**Radio-controlled digging rover**

**Who and why**
- A customer who gives sand-tray demonstrations wants a metal, four-wheeled rover with two front scoops, driven by radio and through an on-board camera.
- It is built to order, one a year.

**What it must do**
- Carry 0.3 kg of dry sand in each scoop, pick it up from floor level and tip it over a 40 mm edge.
- Work each scoop separately. Raised scoops stay up if power is lost.
- Drive at 0.2 m/s or more on the level and turn on the spot.
- Pan the camera 90° each way. It sees both scoop lips, and the ground from 200 mm ahead of the nose.
- Carry something at the rear that turns in the wind and stands winds of 10 m/s.
- Stop all movement from a button on the body, or when the radio signal is lost.

**Limits**
- At most 750 mm long in any scoop position, 460 mm wide and 550 mm high
- Ground clearance 25 mm
- Mass budget 8.2 kg, empty
- 12 V supply, 60 W on average in sand
- 0.7 h of mixed work, averaging 40 W, on one charge
- Dry weather; fine sand gets everywhere

**Must fit**
- The customer's charger plug, 5.5 × 2.1 mm
- The customer's eight-channel radio

**Service**
- Charging needs no tools.
- Battery, fuses and adjustments are reached without taking the body off.

**Price and maker**
- Selling price under €6,000, labour included.
- The maker is a small sheet-metal and machining workshop. One order can't pay for moulds or dies.
- Its deburring tumbler takes only small, stiff sheets; large ones cost hand time.

## Design

**What sand and a turn on the spot ask**

The pieces chosen below add up to about 8.3 kg, over the budget, and full scoops add 0.6 kg. I size everything for 10 kg with sand aboard, which leaves about 1 kg in reserve. At a tyre friction of 0.7 the grip is 10 × 9.81 × 0.7 = 69 N, or 34 N for each scoop. One wheel may carry half the weight, 49 N. A load of 0.3 kg of dry sand at 1.6 g/cm³ fills 188 cm³.

**A working tub inside a bright shell**

One welded hull could carry everything. But then the weld scatter would set the axles, and every repair would go through openings in the polished skin. I split the two. A tub of 2 mm 5052 aluminium, 172 mm wide, carries wheels, arms, battery and air supply. A 1.2 mm shell, 320 mm wide and 495 mm long, sits on the tub's wings on eight M4 screws in 7 mm slots, which take up the scatter. The wings end 1.8 mm from the shell's inner faces and keep most of the sand out.

**Four fixed axles**

Steered front wheels would turn more gently. But a 112 × 44 mm tyre turned 25° reaches over 40 mm to each side of its middle, and the tub wall is only 32 mm away. So the rover steers by skidding, with one gearmotor for each wheel.

At the limit of grip, with the weight shared evenly, a wheel needs 69 / 4 × 0.056 = 0.97 N m; the motor is rated at 1.04 and peaks at 1.55. At 275°/s it drives at 4.8 × 0.056 = 0.27 m/s. Turning on the spot with full scoops is estimated at 0.83 N m on a front wheel, and at 1.19 N m where friction reaches 1.0. That is above the rating, so such turns must be short.

The motor shaft shouldn't carry the wheel. A steel hub runs in two sealed 15 × 24 × 5 bearings, 16 mm from middle to middle, in a turned aluminium block. The tyre's middle lies only 1.5 mm outside the outer bearing's middle, which therefore takes about 54 N. In a skid turn, 34 N sideways at the ground adds 34 × 56 / 16 = 119 N, still little against a static rating of about 0.8 kN. The motor shaft passes torque and nothing else.

**Scoops that give way**

Geared electric actuators would be lighter. But if one lip meets a stone, all 69 N can act 45 mm below the scoop hinge, and self-locking gears would have to hold 3.1 N m. Air cylinders yield instead. Their price is about 0.9 kg of compressor, tank, valves and fittings.

At 0.4 MPa the tilt cylinder, 16 mm bore with a 5 mm rod, pulls 72.6 N. On a 24 mm lever it holds 1.74 N m, or 39 N at the lip, against 34 N of grip. A 12 mm bore would hold only 20 N.

A 12 mm bore is enough for lifting. It pulls 37 N on at least 115 mm: 4.3 N m, or 3.6 after 15% for the seals. Sand, scoop and arm ask about 0.65 + 0.12 + 0.41 = 1.2 N m. Closed-centre valves shut the air in without power.

**From the floor to the tray edge**

The arm pivots 144 mm above the floor, and the scoop hinge sits 182 mm from it. The arm swings through 33°, so the hinge travels from 45 to 143 mm high. Lowered, the lip reaches the floor with the scoop's floor 8.6° nose-down. Raised and tipped, it stands 51 mm high.

The lift rod takes hold of the scoop's hinge, so lifting doesn't tilt the scoop against its arm. The scoop hangs inboard of the arm, 150 mm from the rover's middle. Its push therefore falls on the outer bush of the pivot housing and hardly bends the shaft's thin journal. Arms, carriers and housings are 6061; the pivot shaft is 42CrMo4 in bronze bushes behind a felt ring.

**Seeing over the nose**

The camera stands in an upright plastic canister, which lets the video signal out, under a clear acrylic cap. The lens is 289 mm high and sees 59° down. It meets the ground 289 / tan 59° = 174 mm ahead of itself, 148 mm ahead of the nose. The servo, rated at 0.15 N m, turns only a few grams on an upright axis.

**A mast for the wind**

Four curved stainless vanes in two tiers turn on a 5 mm brass mast in two bearings. At 10 m/s they catch about 61 Pa × 0.0098 m² × 1.2 = 0.7 N, 131 mm above the upper bearing. That bends the mast to about 8 MPa.

**Battery, air and the stop circuit**

Mixed work takes 40 W × 0.7 h = 28 Wh. A 12 V, 5 Ah sealed lead-acid battery would be cheaper, but it weighs 1.65 kg and would bring the rover to 9.3 kg. So I chose a lithium iron phosphate pack of the same size and capacity, with its own protection circuit. It weighs about 0.65 kg, holds a nominal 12.8 V × 5 Ah = 64 Wh and is specified for 15 A, against the circuit's peak of 13 A.

The 0.3 litre tank, charged to 0.6 MPa and regulated to 0.4, gives about 0.6 litre of free air. One full cycle of both scoops takes 0.31 litre, plus what fills the hoses, so it covers more than one cycle before the compressor must help.

A latching button on the tail drops the relay that feeds the drives, as does loss of the radio. Only the start switch brings it back. Six-core leads serve the motors. The 4 mm hoses leave through grommets, and the lift cylinder's front hose bends on its trunnion axis.

**Making one of each**

Without moulds or dies, the sheets are laser cut and folded. The hull skin is one piece with four folds, stitch-welded to two sides. Large or limp blanks get their edges broken by hand; small, stiff plates go through the tumbler. Loaded blocks and arms are milled from bar, most round pieces turned. Scoops, canister and battery seat are printed in PA12 powder, which makes their hollows without tooling. Tyres, rims, gearmotors, valves, compressor and servo are bought. The cylinders are short builds made to order, which costs delivery time.

**Building it and getting back in**

The tub is fitted out first: drives, pivots, compressor, board, tank, valves, then the canister. The shell is lowered over the canister, its sides notched to pass the pivot shafts, and screwed on from below. Arms, scoops and wheels follow. Six rail screws free the deck, which lifts off with mast and receiver on a 680 mm lead. The 268 × 252 mm window beneath gives access to the battery, main fuse, sockets and flow controls. A tail hatch opens to charging socket, gauge and regulator.

**Check against the brief**

- Scoop load: to be tested. The scoop holds roughly 190 cm³ struck, less the hollows in its corner; 188 are needed, so the sand must heap a little or the scoop must grow.
- Floor pick-up and tipping: met, 51 mm at the lip against 40, with the scoop's floor 50° nose-down, steeper than dry sand's 35° or so.
- Separate scoops: met, one valve for each cylinder. Holding without power: to be tested for leakage; if the arms sink, the lift cylinders need pilot-operated check valves.
- Speed: met, 0.27 m/s by calculation against 0.2. Turning on the spot: to be tested on grippy floors, once the time that the motors stand 1.19 N m has been worked out.
- Camera: pan met, 90° each way; ground met, from 148 mm. The lips lie up to 58° down, so that view has 1° to spare and is to be tested; if it fails, the camera must stand higher.
- Wind: strength met, 8 MPa in the mast, whose brass yields above 120; turning to be tested.
- Stop by button and radio loss: to be tested with the wheels raised.
- Length: met, 679 of 750 mm with the scoops reaching furthest and the hatch shut. Width: met, 415 of 460 mm over the screw heads. Height: met, 480 of 550 mm.
- Ground clearance: 28 mm under the floor nuts on uncompressed tyres; to be tested under load, since the tyres may give by more than the 3 mm to spare and then need firmer foam.
- Mass: missed, about 8.3 kg against 8.2, even with the lithium pack. The air supply is the main cause. As the figure is rough, 0.25 kg must come off the 1.1 kg tub before release, which makes about 8.05 kg; the tub's stiffness then has to be worked out. The model still has the tub before lightening.
- 12 V: met, 12.8 V nominal. 60 W and 0.7 h: to be tested.
- Sand: to be tested; wheel bearings are sealed and arm pivots have felt rings.
- Charger plug: met, by a 5.5 × 2.1 mm socket. The customer has yet to confirm that the charger ends at 14.2 to 14.6 V, as the lithium pack asks; until then the pack isn't ordered. Eight-channel radio: number of channels met, for seven motions; pairing to be tested. Service access: met, through window and hatch with the shell in place. Charging without tools: met, behind the hinged hatch.
- Price: not costed; parts and labour must be added up against €6,000 before release. Folded sheet and bought wheels serve it; the lithium pack adds to it.

Three weak spots remain. A scoop that takes the whole push alone gives way. The tilt lever falls to 14 mm at the dumping end, which leaves 1 N m against the 0.2 that a full scoop asks. Rolled back, the scoop clears the lift rod by about 1.3 mm and the lamp by 2.8 mm; assembly scatter may leave 0.7 mm at the lamp, so both are tried by hand first.

design.py (build123d, millimetres) builds the pieces and their assembly, and ends with product, the parts list, where each made piece names the folder of its shop programs. Its other words: bodies: what moves as one, the first standing still; joins: how the copies of a body hold; joints: a tree, each at 0 in the pose drawn; loops: pins that close a linkage; rolls: how it runs on the floor; cables: drawn only; order: each copy with the way it comes from, and how far; show: about six seconds of the product at work; along: threaded on before the wire is fixed; digs: goes into the ground; yearly: how many are made in a year; spec: the ratings, loads, sizes and flows of such a product; drives: what moves each axis; tools: tool points with their payload. Part 1 of 3:

FILE: design.py
"""Radio-controlled rover with a folded aluminium hull, four driven wheels and two air-powered scoops.

x points to the rover's left, y to its rear from the front plate, z up from the floor.
"""

from math import atan2, cos, degrees, radians, sin, tan

from build123d import *


SIDES = (-1, 1)  # right, left
UP, DOWN, AHEAD, ASTERN, PORT = Vector(0, 0, 1), Vector(0, 0, -1), Vector(0, -1, 0), Vector(0, 1, 0), Vector(1, 0, 0)
STANDING = (Align.CENTER, Align.CENTER, Align.MIN)
HANGING = (Align.CENTER, Align.CENTER, Align.MAX)
CLEAR = {2: 2.4, 3: 3.4, 4: 4.5, 5: 5.5}  # ISO 273 medium
PITCH = {2: 0.4, 3: 0.5, 4: 0.7, 5: 0.8, 8: 1.25}
SHELL_SLOT, PLATE_SLOT = 7, 6.5  # for M4 screws: they take up the scatter of folds and welds
FINE_PITCH = 1
CLINCH_HOLE = {3: 4.2, 4: 5.4}
RIVET_D, RIVET_HOLE = 3, 3.2
BUSH_PRESS = 0.04  # bushes are sold this much over their H7 seats
G18, G18_PITCH = 9.73, 0.907  # ISO 228 G1/8

# Shell
SKIN, SHEET, BEND_R = 1.2, 1.5, 2  # the shell's sheet, and that of the plates inside
EDGE_BREAK, SMALL_HOLE = 0.3, 25  # the large sheets are deburred by hand, on both faces; holes under this size stay square, as clinch nuts need
HULL_W, HULL_L = 320, 495
CHIN_Z, KNEE_Z, DECK_Z = 90, 180, 275
DECK_FRONT, DECK_REAR = 130, 440
TAIL_Z = 212
UNDER_DECK = DECK_Z - SKIN
HULL_LINE = [(0, CHIN_Z), (0, KNEE_Z), (DECK_FRONT, UNDER_DECK), (DECK_REAR, UNDER_DECK), (HULL_L, TAIL_Z), (HULL_L, CHIN_Z)]
NOSE_ANGLE = degrees(atan2(UNDER_DECK - KNEE_Z, DECK_FRONT))
TAIL_ANGLE = degrees(atan2(UNDER_DECK - TAIL_Z, HULL_L - DECK_REAR))
DECK_CORNER, DECK_SWITCH_HOLE = 2, 18
WINDOW_W, WINDOW_Y, WINDOW_CORNER = 268, (150, 402), 25  # under the deck: the way to battery, sockets, hoses and flow controls
ARCH_FOOT, ARCH_TOP = (40, 462), (72, 410)
FLANGE_X, FLANGE_Y = 141, (138, 398)
SHELL_SCREWS = [(149.5, y) for y in (152, 229, 306, 383)]
GROMMET_Y, GROMMET_Z, GROMMET_HOLE = 58, 195, 12
HATCH_W, HATCH_TOP, HATCH_Z, HATCH_LAP, HATCH_LIP, HATCH_CORNER = 192, 34, 142, 7, 9, 3
HINGE_X, HINGE_DOWN, HINGE_OFF, HINGE_W, HINGE_T, HINGE_REACH, HINGE_PITCH = 55, 31, 4.5, 32, 1.5, 16, 18
STOP_X, STOP_Z, STOP_HOLE = -126, 180, 16.2
SWITCH_Y, SWITCH_PITCH, SWITCH_HOLE = 424, 22, 12.2
RAIL_X, RAIL_Y, RAIL_Z, RAIL_D, RAIL_L, RAIL_FLAT = 144, 284, 294, 12, 262, 1
POST_PITCH, POST_D, POST_BORE, RAIL_SEAT = 112, 8, 4.3, 10
POST_L = RAIL_Z - RAIL_D / 2 + RAIL_FLAT - DECK_Z
LAMP_X, LAMP_Z, LAMP_D, LAMP_L, LAMP_FOOT, LAMP_SWELL, LAMP_BEZEL = 109, 150, 24, 42, 14, 28, 11
LAMP_THREAD, LAMP_STEM, LAMP_WAY, LAMP_BORE, LAMP_DEEP, LENS_D, LENS_T = 10, 9, 5, 20, 15, 21.8, 2
LAMP_GROOVE, LAMP_GROOVE_D, RELIEF_L, RELIEF_DEEP = 2, 22.8, 2, 0.8
ANTENNA_X, ANTENNA_Y, ANTENNA_D, ANTENNA_BORE, ANTENNA_TOP = 44, 241, 5, 3, 421
SOCKET_D, SOCKET_H, SOCKET_THREAD, SOCKET_STEM, SOCKET_BORE = 13, 9, 10, 9, 5.1
ANTENNA_FOOT = DECK_Z - SOCKET_STEM - 1
RADIO_SCREW_X, RADIO_Y = 56, 238
RADIO_PLATE, SPACER_L = (124, 28), 25
RADIO_Z = UNDER_DECK - SPACER_L

# Mast
MAST_Y, MAST_D = 378, 5
MAST_FOOT, MAST_TOP, MAST_PLAY = 256, 480, 0.04
BASE_D, BASE_H, BASE_FLANGE, BASE_FLANGE_T, BASE_PCD = 21, 16, 38, 3, 30
BASE_SPIGOT, BASE_WAY, MAST_BEARING = 9, 13, (5, 16, 5)  # bearing 625
COLLAR_D, COLLAR_L, COLLAR_NOSE, COLLAR_BORE, COLLAR_SCREW_Z = 12, 7, 8, 5, 4
TIERS, VANE_H, VANE_T, VANE_R, VANE_SWEEP, VANE_TURN = (392, 447), 32, 0.5, 64, 61, -45
VANE_TIP, VANE_CORNER = 5, 4  # a flat tip, rounded so that it doesn't cut
VANE_HUB, VANE_TAB, VANE_SCREW_PITCH, VANE_BORE, VANE_HOLE = 8, 14, 18, 5.1, 2.2

# Canister
CAN_Y, CAN_D, CAN_TOP = 67, 100, 265
CAN_WALL, CAN_SHELF, CAN_PCD, CAN_WAY = 2, 238, 56, 18
BAND_D, BAND_H, BAND_LEDGE, BAND_EDGE = 103, 9, 1.5, 1.5
BAND_SPIGOT, BAND_SPIGOT_L, BAND_BORE, BAND_THROAT, BAND_THROAT_L = 95.4, 21, 91.4, 87, 10
CAP_D, CAP_TOP, CAP_WALL, CAP_ROOF, CAP_EDGE = 98, 305, 4, 3, 7
CAP_SEAL, CAP_SEAL_L, CAP_SCREW_UP = 95.7, 2.2, 6  # for an O-ring 95 x 1.5
CAP_SCREWS, CAP_HOLE, CAP_HOLE_DEEP = (3, -90), 2.1, 2.1  # blind, so that they don't pass the seal
KNOB_Z, KNOB_D, KNOB_PAD = 249, 24, 0.5
TRIM_T, TRIM_W, TRIM_GAP, CAN_GAP = 3, 4.5, 0.7, 2.5
TRIM_REAR = 2  # so much longer at its upper end, where it passes the band
SERVO, SERVO_OFFSET, SERVO_EARS, SERVO_TOP, SPLINE_D = (13, 29, 30), 7, 35, 11, 5.8
DISC_D, DISC_TOP, DISC_SCREWS, BRACKET_T = 16, 4, [(-5.5, 0), (5.5, 0)], 3  # the servo's round horn
# The lens stands close behind the cap and dips, so that it sees down to 59 degrees over the band; the digging lips lie at 52 to 58.
CAMERA_Z, CAMERA_OUT, CAMERA_DIP = 289, 41.5, 20  # the tip of the lens
CAMERA_W, CAMERA_L, CAMERA_LENS, CAMERA_PIVOT = 14, 16, (9, 6), 11  # 14 mm nano camera
FORK_T, FORK_R, FORK_PLAY, STRUT = 2.5, 4, 0.2, (5, 11)

# Chassis
TUB_T, TUB_W, FLOOR_Z, WING_Z, WING_X = 2, 172, 30, 134, 157
TUB_Y, FLOOR_L, WING_L = HULL_L / 2, 337, HULL_L - 6  # wings and end plates reach the shell all round, and keep the sand out
WALL_LOW, WALL_HIGH = FLOOR_Z + TUB_T + BEND_R, WING_Z - TUB_T - BEND_R
END_ANGLE = degrees(atan2(WALL_HIGH - WALL_LOW, (WING_L - FLOOR_L) / 2))
END_T, END_L, END_TOE, END_FLANGE, END_CORNER, END_RIVETS, END_RIVET_UP = 1, 122, 2, 17, 12, (14, 60, 104), 11
PLATE_X, PLATE_SCREW_X = 106, 98
BRIDGE_Y, TRAY_Y, SHELF_Y, PLATE_EDGE = (40, 88), (156, 266), (420, 470), 8
PLATE_TOP = WING_Z + SHEET
BOARD_Y, BOARD, BOARD_HOLES, BOARD_T, BOARD_CORNER, STANDOFF_L = 211, (150, 104), (140, 94), 1.6, 3, 8
BOARD_Z = WING_Z + STANDOFF_L
BOARD_PROP = (-12.5, BOARD_HOLES[1] / 2)  # a fifth standoff takes the push on the battery's plug
SOCKETS = {
    "front right motor": (-54, -45), "right sensor": (-37, -45), "right lamp": (-24, -45), "servo": (-8, -45),
    "video": (8, -45), "left lamp": (24, -45), "left sensor": (37, -45), "front left motor": (54, -45),
    "rear right motor": (-54, 45), "compressor": (-35, 44), "pressure switch": (-21, 45), "battery": (0, 44),
    "stop button": (15.5, 45), "switches": (33.5, 45), "rear left motor": (54, 45), "valves": (-68, 0), "receiver": (68, 0),
}
BATTERY, BATTERY_Y, BATTERY_CORNER, TERMINAL_X, TERMINAL_Y, TERMINAL_H = (90, 70, 101), 320, 3, 32, 26, 6
BATTERY_TOP = FLOOR_Z + TUB_T + BATTERY[2]
SEAT_PLAY, SEAT_WALL, SEAT_H, SEAT_BOSS = 0.5, 2.5, 15, 11
TIE_X, TIE_L, BAR, BAR_T = 53, 120, (124, 16), 3
PAD_L, PAD_T, PAD_SQUEEZE, PAD_HOLE = 88, 4, 1.2, 7
BAR_Z = BATTERY_TOP + PAD_T - PAD_SQUEEZE
TAB, BOOT, BOOT_WAY, BOOT_GRIP = (6.3, 0.8), (9.5, 5.5, 16), (7, 3.4), 0.04  # DIN 46244 tab and its insulated receptacle
PUMP_Y, PUMP_FEET, MOUNT_D, MOUNT_H = 212, (32, 70), 10, 8
TANK_X, TANK_Y, TANK_D, TANK_L, TANK_UP, TANK_FEET = 110, 254, 54, 160, 34, (24, 80)
VALVES_X, VALVES_Y, VALVE_PITCH, VALVE_PORTS, VALVES_H, VALVES_FEET = -114, 215, 10.5, 12, 34, (40, 24)
AIR_BLOCK, AIR_BLOCK_AT, AIR_PORT_PITCH, AIR_PORT_Z = (72, 25, 20), (-42, 432), 26, 7
GALLERY_L, CROSS_L, PORT_DRILL, PORT_DEEP, PORT_THREAD, M5_THREAD, FOOT_HOLE = 32.3, 13.5, 8.8, 14, 8, 6, (8, 10)
AIR_BLOCK_FEET, AIR_FRONT_PORTS = [(-13, 8), (13, 8)], (-13, 13)
REGULATOR_AT, JACK_AT, UNIT_FEET, REGULATOR_W = (48, 432), (-60, 462), 14, 22
CHARGE_FUSE_AT, SHELF_WAY_AT, FUSE_LUGS, FUSE_BASE_H = (15, 464), (-34, 462), 32, 12

# Wheels
TYRE_D, TYRE_W, TYRE_X, AXLES = 112, 44, 140, (125, 383)
TYRE_KNOBS, KNOB_H, RIM_D, BEAD_D = 22, 4, 76, 71
AXLE_Z = TYRE_D / 2
TYRE_OUT = TYRE_X - TUB_W / 2
MOTOR_D, MOTOR_OFFSET, MOTOR_PCD, MOTOR_BOSS, MOTOR_L = 37, 7, 31, 12, 72
MOTOR_SHAFT, MOTOR_FLAT, MOTOR_FLAT_Z, MOTOR_TIP = 6, 0.5, 5, 20  # 6 mm D shaft
MOTOR_HOLES = [(MOTOR_OFFSET + MOTOR_PCD / 2 * cos(radians(a)), MOTOR_PCD / 2 * sin(radians(a))) for a in (-90, -30, 30, 90)]
BLOCK_FLANGE, BLOCK_FLANGE_T, BLOCK_D, BLOCK_L, BLOCK_ROOM = 52, 4, 28, 36, 21
HUB_BEARING, BEARINGS_Z = (15, 24, 5), (12, 28)  # two bearings 6802-2RS, with rubber seals on both sides
CIRCLIP_D, CIRCLIP_BORE, CIRCLIP_T, CIRCLIP_GROOVE = 25.2, 20, 1.2, 1.3  # an inverted ring in the DIN 472 groove of a 24 bore
CIRCLIP_Z = BEARINGS_Z[1] + HUB_BEARING[2]
HUB_START, HUB_COLLAR, HUB_NECK = 11.5, 17, 14.8
HUB_BORE, HUB_BORE_L, HUB_PILOT, HUB_PILOT_L, HUB_MOUTH = MOTOR_SHAFT + 0.05, 9, 5, 20, 6.8  # a D bore for the motor's shaft
STUD_NECK, STUD_RELIEF = 3, 1.6
HEX_AF, HEX_Z, HEX_L, STUD_L, RIM_WEB = 12, 38, 6, 10, 3  # 12 mm model-car wheel hexagon

# Arms and scoops
PIVOT_Y, PIVOT_Z, ARM_SLOPE = 116, 144, 12
ARM_X, ARM_W, ARM_H, ARM_L, ARM_TAIL, ARM_HEAD = 186, 18, 20, 184, 36, 12
POCKET_H, POCKET_FROM, POCKET_TO, POCKET_DEEP, RECESS_TO, RECESS_DEEP, POCKET_R = 15, 14, 145, 13, 180, 2.5, 3.5
TAIL_PIN, TAIL_LUG_R, TAIL_LUG_T = (78, 18), 5, 5.5
REBATE_FROM, REBATE_DEEP, CARRIER_SCREWS = 149, 11.2, (155, 175)
SCOOP_PIN, CARRIER_T, CARRIER_R = (179, 31), 6, 8
HOUSING, HOUSING_X, HOUSING_FEET, HOUSING_FEET_X = (44, 34, 20), 132, (22, 23), 136
HOUSING_HOLE, SENSOR_HOLE, SHAFT_HOLE = (10, 13), (7, 9), (9, 12)  # depths of thread and drill
BUSH_D, BUSH_L, BUSH_FLANGE, BUSH_FLANGE_T = 12, 12, 16, 2
SHAFT_D, JOURNAL_D, SHAFT_END, SHAFT_END_L, SHAFT_FLAT, FLAT_L = 14, 8, 10, 17.5, 0.8, 8
SENSOR_D, SENSOR_BORE, SENSOR_EARS, SENSOR_GAP, SENSOR_T, END_PLAY = 18, 6, 26, 5, 6, 0.2
FELT_D, FELT_BORE, FELT_T = 19, 13.4, 2
SHOULDER_X = HOUSING_X + HOUSING[0] / 2 + BUSH_FLANGE_T + END_PLAY
CLIP_X = HOUSING_X - HOUSING[0] / 2 - BUSH_FLANGE_T - END_PLAY
SENSOR_X = HOUSING_X - HOUSING[0] / 2
SHAFT_TIP, SHAFT_STEP = SENSOR_X - SENSOR_GAP - SENSOR_T - 1, SENSOR_X - SENSOR_GAP + 0.5
CLIP_D, CLIP_T, CLIP_GROOVE = 6, 0.7, 0.75  # DIN 6799
SCOOP_X, SCOOP_W, SCOOP_WALL, SCOOP_BEND = 149.8, 80, 2.5, 2
SCOOP_LINE = [(31, 24), (9, 21), (10, -41), (68, -74)]
LUG_W, LUG_R, LUG_INSET, HORN_W, HORN_L, HORN_LEAN, HORN_R, HORN_PAD = 10, 9, 10, 16, 25, 30, 6.5, 0.7
NUT_ROOM_D, NUT_ROOM_L, ROD_ROOM_W, ROD_ROOM_ANGLE, ROD_ROOM_DEEP = 14, 16, 9, 40, 3.5  # hollows in the scoop's back for the horn's nut and the lift rod
SLEEVE_D, SLEEVE_BORE, SLEEVE_L, SLEEVE_PLAY, SCOOP_BUSH, HINGE_WASHER_T = 10, 6.2, 72.8, 0.05, 12, 1.6
CARRIER_X = ARM_X + REBATE_DEEP - CARRIER_T
# Both cylinders are short builds without cushions. Their ports lie in the solid caps, beyond the ends of the piston's travel.
LIFT_X, TRUNNION_UP, TRUNNION_OFF, LIFT_TAIL, LIFT_NOSE = 145, 1.5, 14, 72, 35
LIFT_D, LIFT_TUBE_D, LIFT_HEAD_D, LIFT_EYE, TRUNNION_W, ROD_D, GLAND_AF, GLAND_L = 18, 15, 17, 16, 24, 5, 10, 2
LIFT_BORE, LIFT_STROKE, LIFT_PISTON, LIFT_CAP, LIFT_ROD_L = 12, 75, 8, 10, 138  # the arm uses 74.2 of the stroke
LIFT_CHAMBER = (LIFT_CAP - LIFT_TAIL, LIFT_CAP - LIFT_TAIL + LIFT_PISTON + LIFT_STROKE)
LIFT_PORTS, LIFT_PORT_FACE = (LIFT_CHAMBER[0] - 5, LIFT_CHAMBER[1] + 5), 11.5  # the front port is in the head, ahead of the trunnion
TRUNNION_THREAD, TRUNNION_HOLE, PORT_L, AIRWAY, AIRWAY_CROSS = 4, 4.5, 4.5, 7, 1.5  # the trunnion's holes end 1.5 short of the bore
CRADLE_T, CRADLE_W, CRADLE_Y, CRADLE_SCREWS, CRADLE_EAR, CRADLE_BUSH = 2, TRUNNION_W + 5.8, (8, 60), (22, 48), 7.5, 7
TILT_X, TILT_D, TILT_BODY, TILT_EYE, EYE_W, EYE_BUSH_T, PIN_D = 194.5, 18, (7, 73), 10, 7, 1, 5
TILT_BORE, TILT_STROKE, TILT_PISTON, TILT_CAP, TILT_ROD_L = 16, 40, 7, 8, 66.5  # the scoop uses 39.9 of the stroke
TILT_CHAMBER = (TILT_BODY[0] + TILT_CAP, TILT_BODY[0] + TILT_CAP + TILT_PISTON + TILT_STROKE)
TILT_PORTS, TILT_PORT_FACE = (TILT_CHAMBER[0] - 4, TILT_CHAMBER[1] + 4), 9.5
TRUNNION_PIN_L, TAIL_PIN_L, ROD_PIN_L, PIN_THREAD, PIN_WASHER_T = 4, 14, 25, 8, 0.8
LIFT_RANGE, TILT_RANGE, PAN_RANGE, HATCH_RANGE = (-31, 2), (-22, 84), (-90, 90), (0, 135)
DIG_TILT = 52  # with the arm down, the lip is on the ground here; at the end of the tilt the scoop's floor is rolled back 23 degrees
HOSE_D, HOSE_HOLE, HOSE_HOLE_AT, BARB_UP, BARB_L = 4, 12, (148, 86), {3: 3, 5: 6.5}, 7


def on(point, way, x=None):
    """The place at point whose z axis runs along way."""
    return Location(Plane(origin=point, z_dir=way, x_dir=x))


def corners(across, along):
    return [(i * across / 2, j * along / 2) for j in (-1, 1) for i in (-1, 1)]


def around(d, count, start=0):
    return [(d / 2 * cos(radians(start + k * 360 / count)), d / 2 * sin(radians(start + k * 360 / count))) for k in range(count)]


NOSE = Plane(origin=(0, 0, KNEE_Z), x_dir=PORT, z_dir=UP.rotate(Axis.X, NOSE_ANGLE))
TAIL = Plane(origin=(0, DECK_REAR, UNDER_DECK), x_dir=PORT, z_dir=UP.rotate(Axis.X, -TAIL_ANGLE))
ARM = Plane(origin=(0, PIVOT_Y, PIVOT_Z), x_dir=AHEAD.rotate(Axis.X, ARM_SLOPE), z_dir=-PORT)
FRONT_END = Plane(origin=(0, TUB_Y - FLOOR_L / 2, WALL_LOW), x_dir=PORT, z_dir=UP.rotate(Axis.X, -END_ANGLE))
TRUNNION = NOSE.from_local_coords((0, TRUNNION_UP, TRUNNION_OFF))
SCOOP_AXIS, TILT_TAIL = ARM.from_local_coords(SCOOP_PIN), ARM.from_local_coords(TAIL_PIN)
HORN = (HORN_L * sin(radians(HORN_LEAN)), HORN_L * cos(radians(HORN_LEAN)))
HORN_PIN = SCOOP_AXIS + AHEAD * HORN[0] + UP * HORN[1]
LIFT_WAY, TILT_WAY = (SCOOP_AXIS - TRUNNION).normalized(), (HORN_PIN - TILT_TAIL).normalized()
POSTS = [(s * RAIL_X, RAIL_Y + k * POST_PITCH) for s in SIDES for k in (-1, 0, 1)]
SWITCHES = [((k - 1.5) * SWITCH_PITCH, SWITCH_Y) for k in range(4)]
BASE_SCREWS = around(BASE_PCD, 4, 45)
CAN_SCREWS = around(CAN_PCD, 3, 90)
CAN_WAY_AT = (26, 20)
HINGE_RIVETS = [s * HINGE_X + k * HINGE_PITCH / 2 for s in SIDES for k in (-1, 1)]
PLATE_SCREWS = [(s * PLATE_SCREW_X, y) for y in (*BRIDGE_Y, *TRAY_Y, *SHELF_Y) for s in SIDES]
HOUSING_SCREWS = [(s * (HOUSING_FEET_X + x), PIVOT_Y + y) for s in SIDES for x, y in corners(*HOUSING_FEET)]
TANK_SCREWS = [(TANK_X + x, TANK_Y + y) for x, y in corners(*TANK_FEET)]
VALVE_SCREWS = [(VALVES_X + x, VALVES_Y + y) for x, y in corners(*VALVES_FEET)]
PUMP_SCREWS = [(x, PUMP_Y + y) for x, y in corners(*PUMP_FEET)]
BOARD_FEET = [*corners(*BOARD_HOLES), BOARD_PROP]
BOARD_SCREWS = [(x, BOARD_Y + y) for x, y in BOARD_FEET]
UNIT_SCREWS = [(AIR_BLOCK_AT[0] + x, AIR_BLOCK_AT[1] + y) for x, y in AIR_BLOCK_FEET]
UNIT_SCREWS += [(REGULATOR_AT[0], REGULATOR_AT[1] + k * UNIT_FEET / 2) for k in (-1, 1)] + [(CHARGE_FUSE_AT[0] + k * UNIT_FEET / 2, CHARGE_FUSE_AT[1]) for k in (-1, 1)]
FUSE_SCREWS = [(k * UNIT_FEET / 2, 0) for k in (-1, 1)]
TIE_HOLES = [(s * TIE_X, 0) for s in SIDES]
WORK_PORTS = [((k - 1.5) * VALVE_PITCH, j * VALVE_PORTS / 2) for k in range(4) for j in (-1, 1)]
REGULATOR_PORTS = [on((s * REGULATOR_W / 2, 0, AIR_PORT_Z), PORT * s) for s in SIDES]
SERVO_SCREWS = [(0, SERVO_OFFSET + k * SERVO_EARS / 2) for k in (-1, 1)]
LENS = on((0, -CAMERA_OUT, CAMERA_Z - CAN_SHELF - SERVO_TOP), AHEAD.rotate(Axis.X, CAMERA_DIP), PORT)  # from the top of the servo


# ---------------------------------------------------------------- sketches that several pieces use

def beside(line, t):
    """The line moved t to its right, with mitred corners."""
    points = [Vector(p) for p in line]
    rights = [(b - a).normalized().cross(UP) for a, b in zip(points, points[1:])]
    mitres = [(m + n) / (1 + m.dot(n)) for m, n in zip(rights, rights[1:])]
    return [p + n * t for p, n in zip(points, [rights[0], *mitres, rights[-1]])]


def folded(line, t, r):
    """The section of a folded sheet: t thick to the right of line, with bends of inside radius r."""
    near, far = [Vector(p) for p in line], beside(line, t)
    with BuildSketch() as section:
        Polygon(*far, *near[::-1], align=None)
        for before, corner, after, other in zip(near, near[1:], near[2:], far[1:]):
            turns_right = (corner - before).cross(after - corner).Z < 0
            fillet(section.vertices().sort_by_distance(corner)[0], r + t if turns_right else r)
            fillet(section.vertices().sort_by_distance(other)[0], r if turns_right else r + t)
    return section.sketch


def holes(d, points):
    """Round holes of one size."""
    with BuildSketch() as pattern:
        with Locations(*points):
            Circle(d / 2)
    return pattern.sketch


def slots(length, points):
    """Slots for M4 screws, along x."""
    with BuildSketch() as pattern:
        with Locations(*points):
            SlotOverall(length, CLEAR[4])
    return pattern.sketch


def outline(*points):
    """A polygon, counter-clockwise whichever way its points run."""
    points = [Vector(p) for p in points]
    turning = sum(a.cross(b).Z for a, b in zip(points, points[1:] + points[:1]))
    with BuildSketch() as shape:
        Polygon(*(points if turning > 0 else points[::-1]), align=None)
    return shape.sketch


def flatted(d, flat):
    """A round shaft's section with a flat toward +x."""
    with BuildSketch() as section:
        Circle(d / 2)
        with Locations((d - flat, 0)):
            Rectangle(d, d, mode=Mode.SUBTRACT)
    return section.sketch


def blind_thread(d, thread, depth, drill=None):
    """A tapped hole below z = 0, with the drill's point."""
    r = (drill or d - PITCH[d]) / 2
    return turned((0, 0), (d / 2, 0), (d / 2, -thread), (r, -thread), (r, -depth), (0, -depth - r / tan(radians(59))))


def blind_hole(d, depth):
    """A drilled hole below z = 0, with the drill's point."""
    return turned((0, 0), (d / 2, 0), (d / 2, -depth), (0, -depth - d / 2 / tan(radians(59))))


def opening(inside, gap, height, rear=0):
    """Where the upright canister, and gap round it, passes a sheet whose middle lies height above the nose; rear lengthens it up the slope."""
    slope = radians(NOSE_ANGLE)
    with BuildSketch() as oval:
        with Locations((0, CAN_Y / cos(slope) + height * tan(slope) + rear / 2)):
            Ellipse(inside / 2 / cos(slope) + gap + abs(height) * tan(slope) + rear / 2, inside / 2 + gap, rotation=90)
    return oval.sketch


# ---------------------------------------------------------------- shell

def cut_edges(sheet, t):
    """The edges of a sheet's outline and large openings, on both of its faces."""
    across = {e for e in sheet.edges().filter_by(GeomType.LINE) if abs(e.length - t) < 0.01}
    small = {e for face in sheet.faces() for hole in face.inner_wires() if hole.bounding_box().diagonal < SMALL_HOLE * 2**0.5 for e in hole.edges()}
    return [e for face in sheet.faces() if across & set(face.edges()) for e in face.edges() if e not in across | small]


def make_hull_skin(deburred=True):
    with BuildPart() as skin:
        extrude(Plane.YZ * folded(HULL_LINE, SKIN, BEND_R), HULL_W / 2, both=True)
        with BuildSketch(Plane.XY.offset(UNDER_DECK)):
            add(holes(CLINCH_HOLE[4], POSTS))
            add(holes(SWITCH_HOLE, SWITCHES))
            with Locations((0, sum(WINDOW_Y) / 2)):
                RectangleRounded(WINDOW_W, WINDOW_Y[1] - WINDOW_Y[0], WINDOW_CORNER)
        extrude(amount=-SKIN, mode=Mode.SUBTRACT)
        with BuildSketch(NOSE):
            add(opening(CAN_D, CAN_GAP, -SKIN / 2))
            add(holes(CLINCH_HOLE[3], [(s * LIFT_X, y) for s in SIDES for y in CRADLE_SCREWS]))
        extrude(amount=-SKIN, mode=Mode.SUBTRACT)
        extrude(Plane.XZ * holes(LAMP_THREAD + 0.3, [(s * LAMP_X, LAMP_Z) for s in SIDES]), -SKIN, mode=Mode.SUBTRACT)
        # Service opening across the rear fold
        with BuildSketch(TAIL):
            add(holes(RIVET_HOLE, [(x, HINGE_DOWN - HINGE_REACH) for x in HINGE_RIVETS]))
            with Locations((0, HATCH_TOP + HATCH_LAP)):
                RectangleRounded(HATCH_W - 2 * HATCH_LAP, 100, 5, align=(Align.CENTER, Align.MIN))
        extrude(amount=-2 * SKIN, mode=Mode.SUBTRACT)
        with BuildSketch(Plane.XZ.offset(-HULL_L)):
            add(holes(STOP_HOLE, [(STOP_X, STOP_Z)]))
            with Locations((0, HATCH_Z + HATCH_LAP)):
                RectangleRounded(HATCH_W - 2 * HATCH_LAP, 100, 5, align=(Align.CENTER, Align.MIN))
        extrude(amount=2 * SKIN, mode=Mode.SUBTRACT)
        if deburred:
            chamfer(cut_edges(skin.part, SKIN), EDGE_BREAK)
    return skin.part


def make_deck(deburred=True):
    """Held by the rails' six screws; it lifts off with mast, antenna and receiver, and leaves the switches in the skin."""
    with BuildPart() as deck:
        with BuildSketch():
            with Locations((0, (DECK_FRONT + DECK_REAR) / 2)):
                RectangleRounded(HULL_W, DECK_REAR - DECK_FRONT, DECK_CORNER)
            add(holes(CLEAR[4], POSTS), mode=Mode.SUBTRACT)
            add(holes(DECK_SWITCH_HOLE, SWITCHES), mode=Mode.SUBTRACT)
            add(holes(CLEAR[3], RADIO_POSTS), mode=Mode.SUBTRACT)
            add(holes(SOCKET_THREAD + 0.3, [(ANTENNA_X, ANTENNA_Y)]), mode=Mode.SUBTRACT)
            add(holes(BASE_D + 0.3, [(0, MAST_Y)]), mode=Mode.SUBTRACT)
            add(holes(CLINCH_HOLE[3], BASE_POINTS), mode=Mode.SUBTRACT)
        extrude(amount=SKIN)
        if deburred:
            chamfer(cut_edges(deck.part, SKIN), EDGE_BREAK)
    return deck.part


def make_left_side(deburred=True):
    fold_z = WING_Z + SKIN + BEND_R
    edge = beside(HULL_LINE, SKIN)
    with BuildPart() as side:
        with BuildSketch(Plane.YZ.offset(HULL_W / 2)) as plate:
            add(outline(*edge, (ARCH_FOOT[1], CHIN_Z), (ARCH_TOP[1], fold_z), (ARCH_TOP[0], fold_z), (ARCH_FOOT[0], CHIN_Z)))
            fillet([plate.vertices().sort_by_distance(p)[0] for p in edge[1:-1]], BEND_R)
            add(holes(GROMMET_HOLE, [(GROMMET_Y, GROMMET_Z)]), mode=Mode.SUBTRACT)
            with Locations((PIVOT_Y, PIVOT_Z - SHAFT_D)):
                SlotCenterToCenter(2 * SHAFT_D, SHAFT_D + 2, rotation=90, mode=Mode.SUBTRACT)
        extrude(amount=-SKIN)
        # Foot that rests on the tub's wing
        foot = folded([(HULL_W / 2, fold_z + 5), (HULL_W / 2, WING_Z), (FLANGE_X, WING_Z)], SKIN, BEND_R)
        extrude(Plane.XZ.offset(-FLANGE_Y[0]) * foot, FLANGE_Y[1] - FLANGE_Y[0], dir=ASTERN)
        extrude(Plane.XY.offset(WING_Z) * holes(CLINCH_HOLE[4], SHELL_SCREWS), SKIN, mode=Mode.SUBTRACT)
        if deburred:  # but for the foot's ends, which lie inside on the wing
            chamfer([e for e in cut_edges(side.part, SKIN) if round(e.center().Y) not in FLANGE_Y], EDGE_BREAK)
    return side.part


def make_right_side(deburred=True):
    return mirror(make_left_side(deburred), Plane.YZ)


def make_hatch(deburred=True):
    top = TAIL.from_local_coords((0, HATCH_TOP, 0))
    line = [(HULL_L + HATCH_LIP, HATCH_Z - HATCH_LIP), (HULL_L, HATCH_Z), (HULL_L, TAIL_Z), (top.Y, top.Z)]
    with BuildPart() as hatch:
        extrude(Plane.YZ * folded(line, SKIN, BEND_R + SKIN), HATCH_W / 2, both=True)
        ends = [e for e in hatch.edges().filter_by(GeomType.LINE) if abs(e.length - SKIN) < 0.01]
        fillet(ends, HATCH_CORNER)
        extrude(TAIL * holes(RIVET_HOLE, [(x, HINGE_DOWN + HINGE_REACH) for x in HINGE_RIVETS]), SKIN, mode=Mode.SUBTRACT)
        if deburred:
            chamfer(cut_edges(hatch.part, SKIN), EDGE_BREAK)
    return hatch.part


def make_rail():
    with BuildPart() as rail:
        Cylinder(RAIL_D / 2, RAIL_L, rotation=(0, 90, 0))
        with GridLocations(POST_PITCH, 0, 3, 1):
            Hole(CLEAR[4] / 2)
        with Locations((0, 0, RAIL_D - RAIL_FLAT), (0, 0, RAIL_FLAT - RAIL_D)), GridLocations(POST_PITCH, 0, 3, 1):
            Box(RAIL_SEAT, RAIL_D, RAIL_D, mode=Mode.SUBTRACT)
    return rail.part


def make_rail_post():
    with BuildPart() as post:
        Cylinder(POST_D / 2, POST_L, align=STANDING)
        chamfer(post.edges().filter_by(GeomType.CIRCLE), 0.3)
        Hole(POST_BORE / 2)
    return post.part


def make_lamp_housing():
    with BuildPart() as lamp:
        with BuildSketch(Plane.XZ):
            with BuildLine():
                barrel = Polyline((LAMP_FOOT / 2, 0), (0, 0), (0, LAMP_L), (LAMP_D / 2 - 0.3, LAMP_L), (LAMP_D / 2, LAMP_L - 0.3), (LAMP_D / 2, LAMP_SWELL))
                TangentArc(barrel @ 1, barrel @ 0, tangent=(0, -1))
            make_face()
        revolve(axis=Axis.Z)
        with BuildSketch(Plane.XZ):  # groove behind the bezel
            with Locations((LAMP_GROOVE_D / 2, LAMP_L - LAMP_BEZEL)):
                Rectangle(LAMP_D, LAMP_GROOVE, align=(Align.MIN, Align.MAX))
        revolve(axis=Axis.Z, mode=Mode.SUBTRACT)
        with BuildSketch(Plane.XZ):  # M10 x 1 stem with its relief
            r = LAMP_THREAD / 2
            add(outline((0, 0), (r - RELIEF_DEEP, 0), (r - RELIEF_DEEP, -RELIEF_L), (r, -RELIEF_L), (r, 0.7 - LAMP_STEM), (r - 0.7, -LAMP_STEM), (0, -LAMP_STEM)))
        revolve(axis=Axis.Z)
        with Locations((0, 0, LAMP_L)):
            CounterBoreHole(LAMP_WAY / 2, LAMP_BORE / 2, LAMP_DEEP)
            Hole(LENS_D / 2 + 0.1, LENS_T)
    return lamp.part


def make_lamp_lens():
    with BuildPart() as lens:
        Cylinder(LENS_D / 2, LENS_T, align=STANDING)
    return lens.part


def make_antenna_socket():
    r, stem = SOCKET_D / 2, SOCKET_THREAD / 2
    with BuildPart() as socket:
        with BuildSketch(Plane.XZ):
            add(outline((0, SOCKET_H), (r - 1.5, SOCKET_H), (r, SOCKET_H - 1.5), (r, 0), (stem - RELIEF_DEEP, 0), (stem - RELIEF_DEEP, -RELIEF_L), (stem, -RELIEF_L),
                        (stem, 0.7 - SOCKET_STEM), (stem - 0.7, -SOCKET_STEM), (0, -SOCKET_STEM)))
        revolve(axis=Axis.Z)
        Hole(SOCKET_BORE / 2)
    return socket.part


def make_antenna_tube():
    with BuildPart() as tube:
        Cylinder(ANTENNA_D / 2, ANTENNA_TOP - ANTENNA_FOOT, align=STANDING)
        Hole(ANTENNA_BORE / 2)
    return tube.part


def make_radio_plate():
    with BuildPart() as plate:
        with BuildSketch():
            RectangleRounded(*RADIO_PLATE, 6)
            add(holes(CLEAR[3], [(s * RADIO_SCREW_X, 0) for s in SIDES]), mode=Mode.SUBTRACT)
        extrude(amount=SHEET)
    return plate.part


# ---------------------------------------------------------------- mast

def make_mast():
    with BuildPart() as mast:
        Cylinder((MAST_D - MAST_PLAY) / 2, MAST_TOP - MAST_FOOT, align=STANDING)
        extrude(Plane.XZ * holes(VANE_HOLE, [(0, z - MAST_FOOT + k * VANE_SCREW_PITCH / 2) for z in TIERS for k in (-1, 1)]), MAST_D, both=True, mode=Mode.SUBTRACT)
    return mast.part


def make_mast_base():
    r, seat = BASE_D / 2, MAST_BEARING[1] / 2 - 0.005
    with BuildPart() as base:
        with BuildSketch(Plane.XZ):
            add(outline((0, -BASE_SPIGOT), (r - 0.5, -BASE_SPIGOT), (r, 0.5 - BASE_SPIGOT), (r, 0), (BASE_FLANGE / 2, 0), (BASE_FLANGE / 2, BASE_FLANGE_T - 0.5),
                        (BASE_FLANGE / 2 - 0.5, BASE_FLANGE_T), (r, BASE_FLANGE_T), (r, BASE_H - 0.5), (r - 0.5, BASE_H), (0, BASE_H)))
        revolve(axis=Axis.Z)
        Hole(BASE_WAY / 2)
        with Locations(on((0, 0, BASE_H), UP), on((0, 0, -BASE_SPIGOT), DOWN)):
            CounterSinkHole(seat, seat + 0.4, MAST_BEARING[2], 90)
        extrude(holes(CLEAR[3], BASE_SCREWS), BASE_FLANGE_T, mode=Mode.SUBTRACT)
    return base.part


def make_mast_collar():
    r = COLLAR_D / 2
    with BuildPart() as collar:
        with BuildSketch(Plane.XZ):
            add(outline((0, 0), (COLLAR_NOSE / 2, 0), (COLLAR_NOSE / 2, 1), (r, 1), (r, COLLAR_L - 0.3), (r - 0.3, COLLAR_L), (0, COLLAR_L)))
        revolve(axis=Axis.Z)
        Hole(COLLAR_BORE / 2)
        extrude(Plane.YZ * holes(3, [(0, COLLAR_SCREW_Z)]), r, mode=Mode.SUBTRACT)
    return collar.part


def make_vane_hub():
    with BuildPart() as hub:
        Box(VANE_HUB, VANE_HUB, VANE_H)
        Hole(VANE_BORE / 2)
        extrude(Plane.XZ * holes(VANE_HOLE, [(0, k * VANE_SCREW_PITCH / 2) for k in (-1, 1)]), VANE_HUB, both=True, mode=Mode.SUBTRACT)
    return hub.part


def make_vane():
    start, face = VANE_TAB - VANE_HUB / 2, -VANE_HUB / 2
    with BuildPart() as vane:
        with BuildSketch():
            with Locations((start, face)):
                Rectangle(VANE_TAB, VANE_T, align=Align.MAX)
        extrude(amount=VANE_H / 2, both=True)
        revolve(vane.faces().sort_by(Axis.X)[-1], Axis((start, face + VANE_R, 0), UP), VANE_SWEEP)
        extrude(vane.faces().sort_by(Axis.Y)[-1], VANE_TIP)
        fillet(vane.faces().sort_by(Axis.Y)[-1].edges().sort_by(SortBy.LENGTH)[:2], VANE_CORNER)
        extrude(Plane.XZ * holes(CLEAR[2], [(0, k * VANE_SCREW_PITCH / 2) for k in (-1, 1)]), VANE_HUB, mode=Mode.SUBTRACT)
    return vane.part


# ---------------------------------------------------------------- canister and camera

def make_canister():
    height, shelf, room = CAN_TOP - PLATE_TOP, CAN_SHELF - PLATE_TOP, CAN_D / 2 - CAN_WALL
    with BuildPart() as can:
        Cylinder(CAN_D / 2, height, align=STANDING)
        with Locations(*[on((s * room, 0, KNOB_Z - PLATE_TOP), PORT * s) for s in SIDES]):
            Cylinder(6, CAN_WALL + KNOB_PAD, align=STANDING)
        with Locations((0, 0, CAN_WALL)):
            Cylinder(room, height, align=STANDING, mode=Mode.SUBTRACT)
        extrude(Plane.YZ * holes(CLEAR[5], [(0, KNOB_Z - PLATE_TOP)]), CAN_D, both=True, mode=Mode.SUBTRACT)
        # Servo shelf, open at both sides for leads and powder
        with BuildSketch(Plane.XY.offset(shelf)):
            Circle(room + 1)
            Rectangle(44, CAN_D, mode=Mode.INTERSECT)
        extrude(amount=-3)
        extrude(Plane.XY.offset(shelf) * holes(5.5, SERVO_SCREWS), -8)
        with BuildSketch(Plane.XY.offset(shelf)):
            with Locations((0, SERVO_OFFSET)):
                Rectangle(SERVO[0] + 0.6, SERVO[1] + 0.6)
            add(holes(1.7, SERVO_SCREWS))
        extrude(amount=-8, mode=Mode.SUBTRACT)
        # Bosses for M4 inserts and the way for the leads
        extrude(holes(11, CAN_SCREWS), 10)
        extrude(holes(5, CAN_SCREWS), 10, mode=Mode.SUBTRACT)
        extrude(holes(CAN_WAY, [CAN_WAY_AT]), CAN_WALL, mode=Mode.SUBTRACT)
    return can.part


def make_band():
    r, spigot, seat, throat = BAND_D / 2, BAND_SPIGOT / 2, CAP_D / 2 + 0.05, BAND_THROAT_L - BAND_SPIGOT_L
    with BuildPart() as band:
        with BuildSketch(Plane.XZ):
            add(outline((BAND_THROAT / 2, -BAND_SPIGOT_L), (spigot - 0.5, -BAND_SPIGOT_L), (spigot, 0.5 - BAND_SPIGOT_L), (spigot, 0), (r - 0.5, 0), (r, 0.5), (r, BAND_H - BAND_EDGE),
                        (r - BAND_EDGE, BAND_H), (seat + 0.5, BAND_H), (seat, BAND_H - 1), (seat, BAND_LEDGE), (BAND_BORE / 2, BAND_LEDGE), (BAND_BORE / 2, throat), (BAND_THROAT / 2, throat)))
        revolve(axis=Axis.Z)
        extrude(Plane.YZ * holes(5, [(0, KNOB_Z - CAN_TOP)]), r, both=True, mode=Mode.SUBTRACT)
        with Locations(*[on((x, y, CAP_SCREW_UP), (x, y, 0)) for x, y in around(BAND_D, *CAP_SCREWS)]):
            Hole(2 / 2, 4)
    return band.part


def make_cap():
    r, height = CAP_D / 2, CAP_TOP - CAN_TOP - BAND_LEDGE
    with BuildPart() as cap:
        with BuildSketch(Plane.XZ) as section:
            add(outline((r - CAP_WALL, 0), (CAP_SEAL / 2, 0), (CAP_SEAL / 2, CAP_SEAL_L), (r, CAP_SEAL_L), (r, height), (0, height),
                        (0, height - CAP_ROOF), (r - CAP_WALL, height - CAP_ROOF)))
            fillet(section.vertices().sort_by_distance((r, height))[0], CAP_EDGE)
            fillet(section.vertices().sort_by_distance((r - CAP_WALL, height - CAP_ROOF))[0], CAP_EDGE - CAP_WALL)
        revolve(axis=Axis.Z)
        with Locations(*[on((x, y, CAP_SCREW_UP - BAND_LEDGE), (x, y, 0)) for x, y in around(CAP_D, *CAP_SCREWS)]):
            Hole(CAP_HOLE / 2, CAP_HOLE_DEEP)
    return cap.part


def make_trim():
    with BuildPart() as trim:
        with BuildSketch():
            add(opening(CAN_D, TRIM_GAP + TRIM_W, TRIM_T / 2, TRIM_REAR))
            add(opening(CAN_D, TRIM_GAP, TRIM_T / 2, TRIM_REAR), mode=Mode.SUBTRACT)
        extrude(amount=TRIM_T)
    return trim.part


def make_camera_bracket():
    pivot, half = (LENS * Pos(0, 0, -CAMERA_PIVOT)).position, (CAMERA_W + FORK_PLAY) / 2 + FORK_T
    with BuildPart() as bracket:
        with BuildSketch(Plane.XY.offset(DISC_TOP)):
            Circle(DISC_D / 2 + 1)
            Rectangle(2 * half, STRUT[1], align=(Align.CENTER, Align.MAX))
            add(holes(CLEAR[2], DISC_SCREWS), mode=Mode.SUBTRACT)
        extrude(amount=BRACKET_T)
        with BuildSketch(Plane.YZ):
            foot = DISC_TOP + BRACKET_T
            add(outline((-STRUT[0], foot), (-STRUT[1], foot), (pivot.Y - FORK_R, pivot.Z), (pivot.Y + FORK_R, pivot.Z)))
            add(holes(2 * FORK_R, [(pivot.Y, pivot.Z)]))
            add(holes(CLEAR[2], [(pivot.Y, pivot.Z)]), mode=Mode.SUBTRACT)
        extrude(amount=half, both=True)
        # The fork's floor sets the camera's dip
        with Locations(LENS):
            Box(CAMERA_W + FORK_PLAY, CAMERA_W + FORK_PLAY, 2 * CAMERA_L, align=HANGING, mode=Mode.SUBTRACT)
    return bracket.part


# ---------------------------------------------------------------- chassis

def make_tub(deburred=True):
    wall = TUB_W / 2
    line = [(-WING_X, WING_Z), (TUB_T - wall, WING_Z), (TUB_T - wall, FLOOR_Z + TUB_T), (wall - TUB_T, FLOOR_Z + TUB_T), (wall - TUB_T, WING_Z), (WING_X, WING_Z)]
    with BuildPart() as tub:
        extrude(Plane.XZ.offset(-TUB_Y) * folded(line, TUB_T, BEND_R), WING_L / 2, both=True)
        if deburred:
            chamfer(cut_edges(tub.part, TUB_T), EDGE_BREAK)
        for end in (-1, 1):
            low, high = TUB_Y + end * FLOOR_L / 2, TUB_Y + end * WING_L / 2
            extrude(Plane.YZ * outline((low, 0), (low, WALL_LOW), (high, WALL_HIGH), (high, 0)), wall + 1, both=True, mode=Mode.SUBTRACT)
            if deburred:  # both edges of the floor's end and of each wall's slope
                toe = tub.faces().sort_by_distance((0, low, FLOOR_Z + TUB_T / 2))[0]
                for rim in Wire.combine([e for e in toe.edges() if e.length > TUB_T + 0.01]):
                    with BuildSketch(Plane(origin=rim @ 0, x_dir=ASTERN, z_dir=rim % 0)):
                        RegularPolygon(EDGE_BREAK, 4)
                    sweep(path=rim, mode=Mode.SUBTRACT)
                slope = Vector(0, high - low, WALL_HIGH - WALL_LOW)
                with BuildSketch(*[Plane(origin=(s * x, low, WALL_LOW), x_dir=PORT, z_dir=slope) for s in SIDES for x in (wall, wall - TUB_T)]):
                    RegularPolygon(EDGE_BREAK, 4)
                extrude(amount=slope.length + TUB_T, mode=Mode.SUBTRACT)
        with BuildSketch(Plane.YZ):
            add(holes(MOTOR_BOSS + 0.2, [(y, AXLE_Z) for y in AXLES]))
            add(holes(CLEAR[3], [(y + across, AXLE_Z + up) for y in AXLES for up, across in MOTOR_HOLES]))
            add(holes(RIVET_HOLE, [(p.position.Y, p.position.Z) for p in END_RIVET_PLACES if p.position.X > 0]))
        extrude(amount=wall, both=True, mode=Mode.SUBTRACT)
        with BuildSketch(Plane.XY.offset(WING_Z)):
            add(holes(CLINCH_HOLE[4], PLATE_SCREWS))
            add(slots(SHELL_SLOT, SHELL_FEET))
            add(holes(CLEAR[4], HOUSING_SCREWS + TANK_SCREWS))
            add(holes(CLEAR[3], VALVE_SCREWS))
            add(holes(HOSE_HOLE, [(s * HOSE_HOLE_AT[0], HOSE_HOLE_AT[1]) for s in SIDES]))
        extrude(amount=-TUB_T, mode=Mode.SUBTRACT)
        with BuildSketch(Plane.XY.offset(FLOOR_Z)):
            add(holes(CLEAR[3], PUMP_SCREWS))
            add(holes(CLINCH_HOLE[4], [(s * TIE_X, BATTERY_Y) for s in SIDES]))
        extrude(amount=TUB_T, mode=Mode.SUBTRACT)
    return tub.part


def make_end_plate():
    half = TUB_W / 2 - TUB_T
    with BuildPart() as plate:
        extrude(Plane.XZ.offset(-END_TOE) * folded([(half, END_FLANGE), (half, 0), (-half, 0), (-half, END_FLANGE)], END_T, BEND_R), END_L + END_TOE, dir=AHEAD)
        with BuildSketch(Plane.YZ):
            add(holes(RIVET_HOLE, [(-y, END_RIVET_UP) for y in END_RIVETS]))
            add(outline((-END_L, END_FLANGE), (-END_L, END_FLANGE - END_CORNER), (END_CORNER - END_L, END_FLANGE)))
        extrude(amount=half, both=True, mode=Mode.SUBTRACT)
    return plate.part


def cross_plate(rows):
    """A plate from wing to wing, with a screw at each end of both rows."""
    with BuildSketch() as plate:
        with Locations((0, sum(rows) / 2)):
            RectangleRounded(2 * PLATE_X, rows[1] - rows[0] + 2 * PLATE_EDGE, 5)
        add(slots(PLATE_SLOT, [(s * PLATE_SCREW_X, y) for s in SIDES for y in rows]), mode=Mode.SUBTRACT)
    return plate.sketch


def make_bridge():
    with BuildPart() as bridge:
        with BuildSketch():
            add(cross_plate(BRIDGE_Y))
            add(holes(CAN_D - 20, [(0, CAN_Y)]))
            add(holes(CLEAR[4], [(x, CAN_Y + y) for x, y in CAN_SCREWS]), mode=Mode.SUBTRACT)
            add(holes(GROMMET_HOLE, [(CAN_WAY_AT[0], CAN_Y + CAN_WAY_AT[1])]), mode=Mode.SUBTRACT)
        extrude(amount=SHEET)
    return bridge.part


def make_tray():
    between = TRAY_Y[1] - TRAY_Y[0] - 2 * PLATE_EDGE
    with BuildPart() as tray:
        with BuildSketch():
            add(cross_plate(TRAY_Y))
            with Locations(*[(s * PLATE_X, BOARD_Y) for s in SIDES]):
                RectangleRounded(56, between, 5, mode=Mode.SUBTRACT)
            with Locations((0, BOARD_Y)):
                RectangleRounded(120, between - 14, 10, mode=Mode.SUBTRACT)
            add(holes(CLINCH_HOLE[3], BOARD_SCREWS), mode=Mode.SUBTRACT)
        extrude(amount=SHEET)
    return tray.part


def make_shelf():
    with BuildPart() as shelf:
        with BuildSketch():
            add(cross_plate(SHELF_Y))
            add(holes(CLEAR[3], UNIT_SCREWS), mode=Mode.SUBTRACT)
            add(holes(8.3, [JACK_AT]), mode=Mode.SUBTRACT)
            add(holes(GROMMET_HOLE, [SHELF_WAY_AT]), mode=Mode.SUBTRACT)
        extrude(amount=SHEET)
    return shelf.part


def make_battery_seat():
    """A frame round the battery's foot, clamped to the floor on the tie rods."""
    length, width = BATTERY[0] + 2 * SEAT_PLAY, BATTERY[1] + 2 * SEAT_PLAY
    with BuildPart() as seat:
        with BuildSketch():
            RectangleRounded(length + 2 * SEAT_WALL, width + 2 * SEAT_WALL, BATTERY_CORNER + SEAT_WALL)
            SlotCenterToCenter(2 * TIE_X, SEAT_BOSS)
            RectangleRounded(length, width, BATTERY_CORNER, mode=Mode.SUBTRACT)
        extrude(amount=SEAT_H)
        chamfer(seat.faces().sort_by(Axis.Z)[-1].inner_wires()[0].edges(), 1)
        extrude(holes(CLEAR[4], TIE_HOLES), SEAT_H, mode=Mode.SUBTRACT)
    return seat.part


def make_battery_bar():
    with BuildPart() as bar:
        with BuildSketch():
            RectangleRounded(*BAR, 5)
            add(holes(CLEAR[4], TIE_HOLES), mode=Mode.SUBTRACT)
            add(holes(CLEAR[3], FUSE_SCREWS), mode=Mode.SUBTRACT)
        extrude(amount=BAR_T)
    return bar.part


def make_battery_pad():
    """Squeezed 30% under the bar, so that the clamp stays tight in the cold."""
    with BuildPart() as pad:
        with BuildSketch():
            RectangleRounded(PAD_L, BAR[1], 2)
            add(holes(PAD_HOLE, FUSE_SCREWS), mode=Mode.SUBTRACT)
        extrude(amount=PAD_T)
    return pad.part


def make_controller():
    with BuildPart() as board:
        with BuildSketch():
            RectangleRounded(*BOARD, BOARD_CORNER)
            add(holes(3.2, BOARD_FEET), mode=Mode.SUBTRACT)
        extrude(amount=BOARD_T)
    return board.part

def make_air_block():
    length, width, height = AIR_BLOCK
    with BuildPart() as block:
        Box(length, width, height, align=STANDING)
        with Locations(*[on((s * length / 2, 0, AIR_PORT_Z), PORT * s) for s in SIDES]):
            add(blind_thread(5, M5_THREAD, GALLERY_L), mode=Mode.SUBTRACT)
        with Locations(*[on((x, -width / 2, AIR_PORT_Z), AHEAD) for x in AIR_FRONT_PORTS]):
            add(blind_thread(5, M5_THREAD, CROSS_L), mode=Mode.SUBTRACT)
        with Locations((0, 0, height)), GridLocations(AIR_PORT_PITCH, 0, 3, 1):
            add(blind_thread(G18, PORT_THREAD, PORT_DEEP, PORT_DRILL), mode=Mode.SUBTRACT)
        with Locations(*[on((x, y, 0), DOWN) for x, y in AIR_BLOCK_FEET]):
            add(blind_thread(3, *FOOT_HOLE), mode=Mode.SUBTRACT)
    return block.part


# ---------------------------------------------------------------- wheel drive: z runs outward from the tub wall, x up

def make_bearing_block():
    """Shut all round: the outer rings slide in, and lie between its shoulder and the circlip."""
    r, flange, seat = BLOCK_D / 2, BLOCK_FLANGE / 2, HUB_BEARING[1] / 2 + 0.005
    with BuildPart() as block:
        with BuildSketch(Plane.XZ):
            add(outline((0, 0), (flange, 0), (flange, BLOCK_FLANGE_T - 0.5), (flange - 0.5, BLOCK_FLANGE_T), (r, BLOCK_FLANGE_T), (r, BLOCK_L - 0.5), (r - 0.5, BLOCK_L), (0, BLOCK_L)))
        revolve(axis=Axis.Z)
        with Locations((0, 0, BLOCK_L)):
            CounterBoreHole(MOTOR_BOSS / 2 + 0.025, BLOCK_ROOM / 2, BLOCK_L - BLOCK_FLANGE_T)
            CounterSinkHole(seat, seat + 0.4, BLOCK_L - BEARINGS_Z[0], 90)
        with Locations((0, 0, CIRCLIP_Z)):
            Cylinder(CIRCLIP_D / 2, CIRCLIP_GROOVE, align=STANDING, mode=Mode.SUBTRACT)
        extrude(holes(CLEAR[3], MOTOR_HOLES), BLOCK_FLANGE_T, mode=Mode.SUBTRACT)
    return block.part


def hub_hexagon():
    return hexagon(HEX_AF - 0.05, HEX_Z)


def hub_bore():
    return flatted(HUB_BORE, MOTOR_FLAT)


def make_hub():
    """A bearing is pressed on from each end, up to the collar. The D bore takes the motor's torque and nothing else."""
    r, collar, neck = HUB_BEARING[0] / 2 + 0.005, HUB_COLLAR / 2, HUB_NECK / 2
    inner, outer, face, tip = BEARINGS_Z[0] + HUB_BEARING[2], BEARINGS_Z[1], HEX_Z + HEX_L, HEX_Z + HEX_L + STUD_L
    with BuildPart() as hub:
        with BuildSketch(Plane.XZ):
            add(outline((0, HUB_START), (r - 0.5, HUB_START), (r, HUB_START + 0.5), (r, inner), (collar, inner), (collar, outer), (r, outer), (r, CIRCLIP_Z),
                        (neck, CIRCLIP_Z + 1), (neck, HEX_Z), (0, HEX_Z)))
            add(outline((0, HEX_Z), (STUD_NECK / 2, HEX_Z), (STUD_NECK / 2, face + STUD_RELIEF), (2, face + STUD_RELIEF), (2, tip - 0.5), (1.5, tip), (0, tip)))
        revolve(axis=Axis.Z)
        extrude(hub_hexagon(), HEX_L)
        with Locations(on((0, 0, HUB_START), DOWN)):
            add(blind_hole(HUB_PILOT, HUB_PILOT_L), mode=Mode.SUBTRACT)
            CounterSinkHole(HUB_PILOT / 2, HUB_MOUTH / 2, HUB_BORE_L, 90)
        extrude(Plane.XY.offset(HUB_START) * hub_bore(), HUB_BORE_L, mode=Mode.SUBTRACT)
    return hub.part


# ---------------------------------------------------------------- arms and scoops

def make_pivot_housing():
    length, width, height = HOUSING
    axis = PIVOT_Z - WING_Z
    with BuildPart() as housing:
        Box(length, width, height, align=STANDING)
        for s in SIDES:
            with Locations(on((s * length / 2, 0, axis), PORT * s)):
                CounterSinkHole(BUSH_D / 2, BUSH_D / 2 + 0.4, length / 2, 90)
        with Locations(*[on((-length / 2, k * SENSOR_EARS / 2, axis), -PORT) for k in (-1, 1)]):
            add(blind_thread(3, *SENSOR_HOLE), mode=Mode.SUBTRACT)
        with Locations(*[on((HOUSING_FEET_X - HOUSING_X + x, y, 0), DOWN) for x, y in corners(*HOUSING_FEET)]):
            add(blind_thread(4, *HOUSING_HOLE), mode=Mode.SUBTRACT)
    return housing.part


def make_pivot_shaft():
    """z is the distance from the rover's middle."""
    tip, r, journal, end, stub = ARM_X + SHAFT_END_L, SHAFT_D / 2, JOURNAL_D / 2 - 0.02, SHAFT_END / 2 - 0.01, SENSOR_BORE / 2
    with BuildPart() as shaft:
        with BuildSketch(Plane.XZ):
            add(outline((0, SHAFT_TIP), (stub - 0.3, SHAFT_TIP), (stub, SHAFT_TIP + 0.3), (stub, SHAFT_STEP), (journal - 0.3, SHAFT_STEP), (journal, SHAFT_STEP + 0.3), (journal, SHOULDER_X),
                        (r, SHOULDER_X), (r, ARM_X), (end, ARM_X), (end, tip - 0.5), (end - 0.5, tip), (0, tip)))
            with Locations((CLIP_D / 2, CLIP_X)):
                Rectangle(2, CLIP_GROOVE, align=(Align.MIN, Align.MAX), mode=Mode.SUBTRACT)
        revolve(axis=Axis.Z)
        with Locations((stub - SHAFT_FLAT, 0, SHAFT_TIP)):
            Box(2, SHAFT_D, SHAFT_STEP - SHAFT_TIP, align=(Align.MIN, Align.CENTER, Align.MIN), mode=Mode.SUBTRACT)
        with Locations((end - SHAFT_FLAT, 0, ARM_X + ARM_W / 2)):
            Box(2, SHAFT_D, FLAT_L, align=(Align.MIN, Align.CENTER, Align.CENTER), mode=Mode.SUBTRACT)
        with Locations((0, 0, tip)):
            add(blind_thread(4, *SHAFT_HOLE), mode=Mode.SUBTRACT)
    return shaft.part


def make_felt_ring():
    with BuildPart() as ring:
        Cylinder(FELT_D / 2, FELT_T, align=STANDING)
        Hole(FELT_BORE / 2)
    return ring.part


def arm_outline():
    """x runs forward from the pivot, y up."""
    h = ARM_H / 2
    with BuildSketch() as beam:
        add(outline((-ARM_TAIL, -h), (-ARM_HEAD - 2, -h), (-ARM_HEAD, -ARM_HEAD), (ARM_HEAD, -ARM_HEAD), (ARM_HEAD + 2, -h), (ARM_L, -h), (ARM_L, h),
                    (ARM_HEAD + 2, h), (ARM_HEAD, ARM_HEAD), (-ARM_HEAD, ARM_HEAD), (-ARM_HEAD - 2, h), (-ARM_TAIL, h)))
        fillet([p for p in beam.vertices() if abs(p.X) == ARM_HEAD + 2], 5)
    return beam.sketch


def tail_lug():
    (u, v), h = TAIL_PIN, ARM_H / 2
    with BuildSketch() as lug:
        with Locations((u, v)):
            Circle(TAIL_LUG_R)
            Rectangle(2 * TAIL_LUG_R, v, align=(Align.CENTER, Align.MAX))
        with Locations((u, 0)):
            Rectangle(40, 2 * h)
        fillet([p for p in lug.vertices() if abs(p.Y - h) < 0.01 and abs(p.X - u) < 10], 5.5)
    return lug.sketch


def arm_pocket(to):
    with BuildSketch() as pocket:
        with Locations((POCKET_FROM, 0)):
            RectangleRounded(to - POCKET_FROM, POCKET_H, POCKET_R, align=(Align.MIN, Align.CENTER))
    return pocket.sketch


def make_right_arm():
    """z runs outward from the inner face."""
    with BuildPart() as arm:
        extrude(arm_outline(), ARM_W)
        extrude(Plane.XY.offset(ARM_W) * tail_lug(), -TAIL_LUG_T)
        for to, deep in ((RECESS_TO, RECESS_DEEP), (POCKET_TO, POCKET_DEEP)):
            extrude(Plane.XY.offset(ARM_W) * arm_pocket(to), -deep, mode=Mode.SUBTRACT)
        with Locations((REBATE_FROM, 0)):
            Box(ARM_L, 2 * ARM_H, REBATE_DEEP, align=(Align.MIN, Align.CENTER, Align.MIN), mode=Mode.SUBTRACT)
        with Locations(on((0, 0, 0), DOWN)):
            CounterSinkHole(SHAFT_END / 2, SHAFT_END / 2 + 0.5, ARM_W, 90)
        extrude(holes(CLEAR[4], [(u, 0) for u in CARRIER_SCREWS]), ARM_W, mode=Mode.SUBTRACT)
        extrude(holes(PIN_D, [TAIL_PIN]), ARM_W, mode=Mode.SUBTRACT)
        extrude(Plane.XZ * holes(4, [(0, ARM_W / 2)]), ARM_HEAD, mode=Mode.SUBTRACT)  # set screw from below
    return arm.part


def make_left_arm():
    return mirror(make_right_arm(), Plane.XY)


def carrier_outline():
    (u, v), h, rear = SCOOP_PIN, ARM_H / 2, REBATE_FROM + 0.3
    with BuildSketch() as plate:
        add(outline((rear, -h), (ARM_L, -h), (u + CARRIER_R, v), (u - CARRIER_R, v), (rear, h)))
        with Locations((u, v)):
            Circle(CARRIER_R)
    return plate.sketch
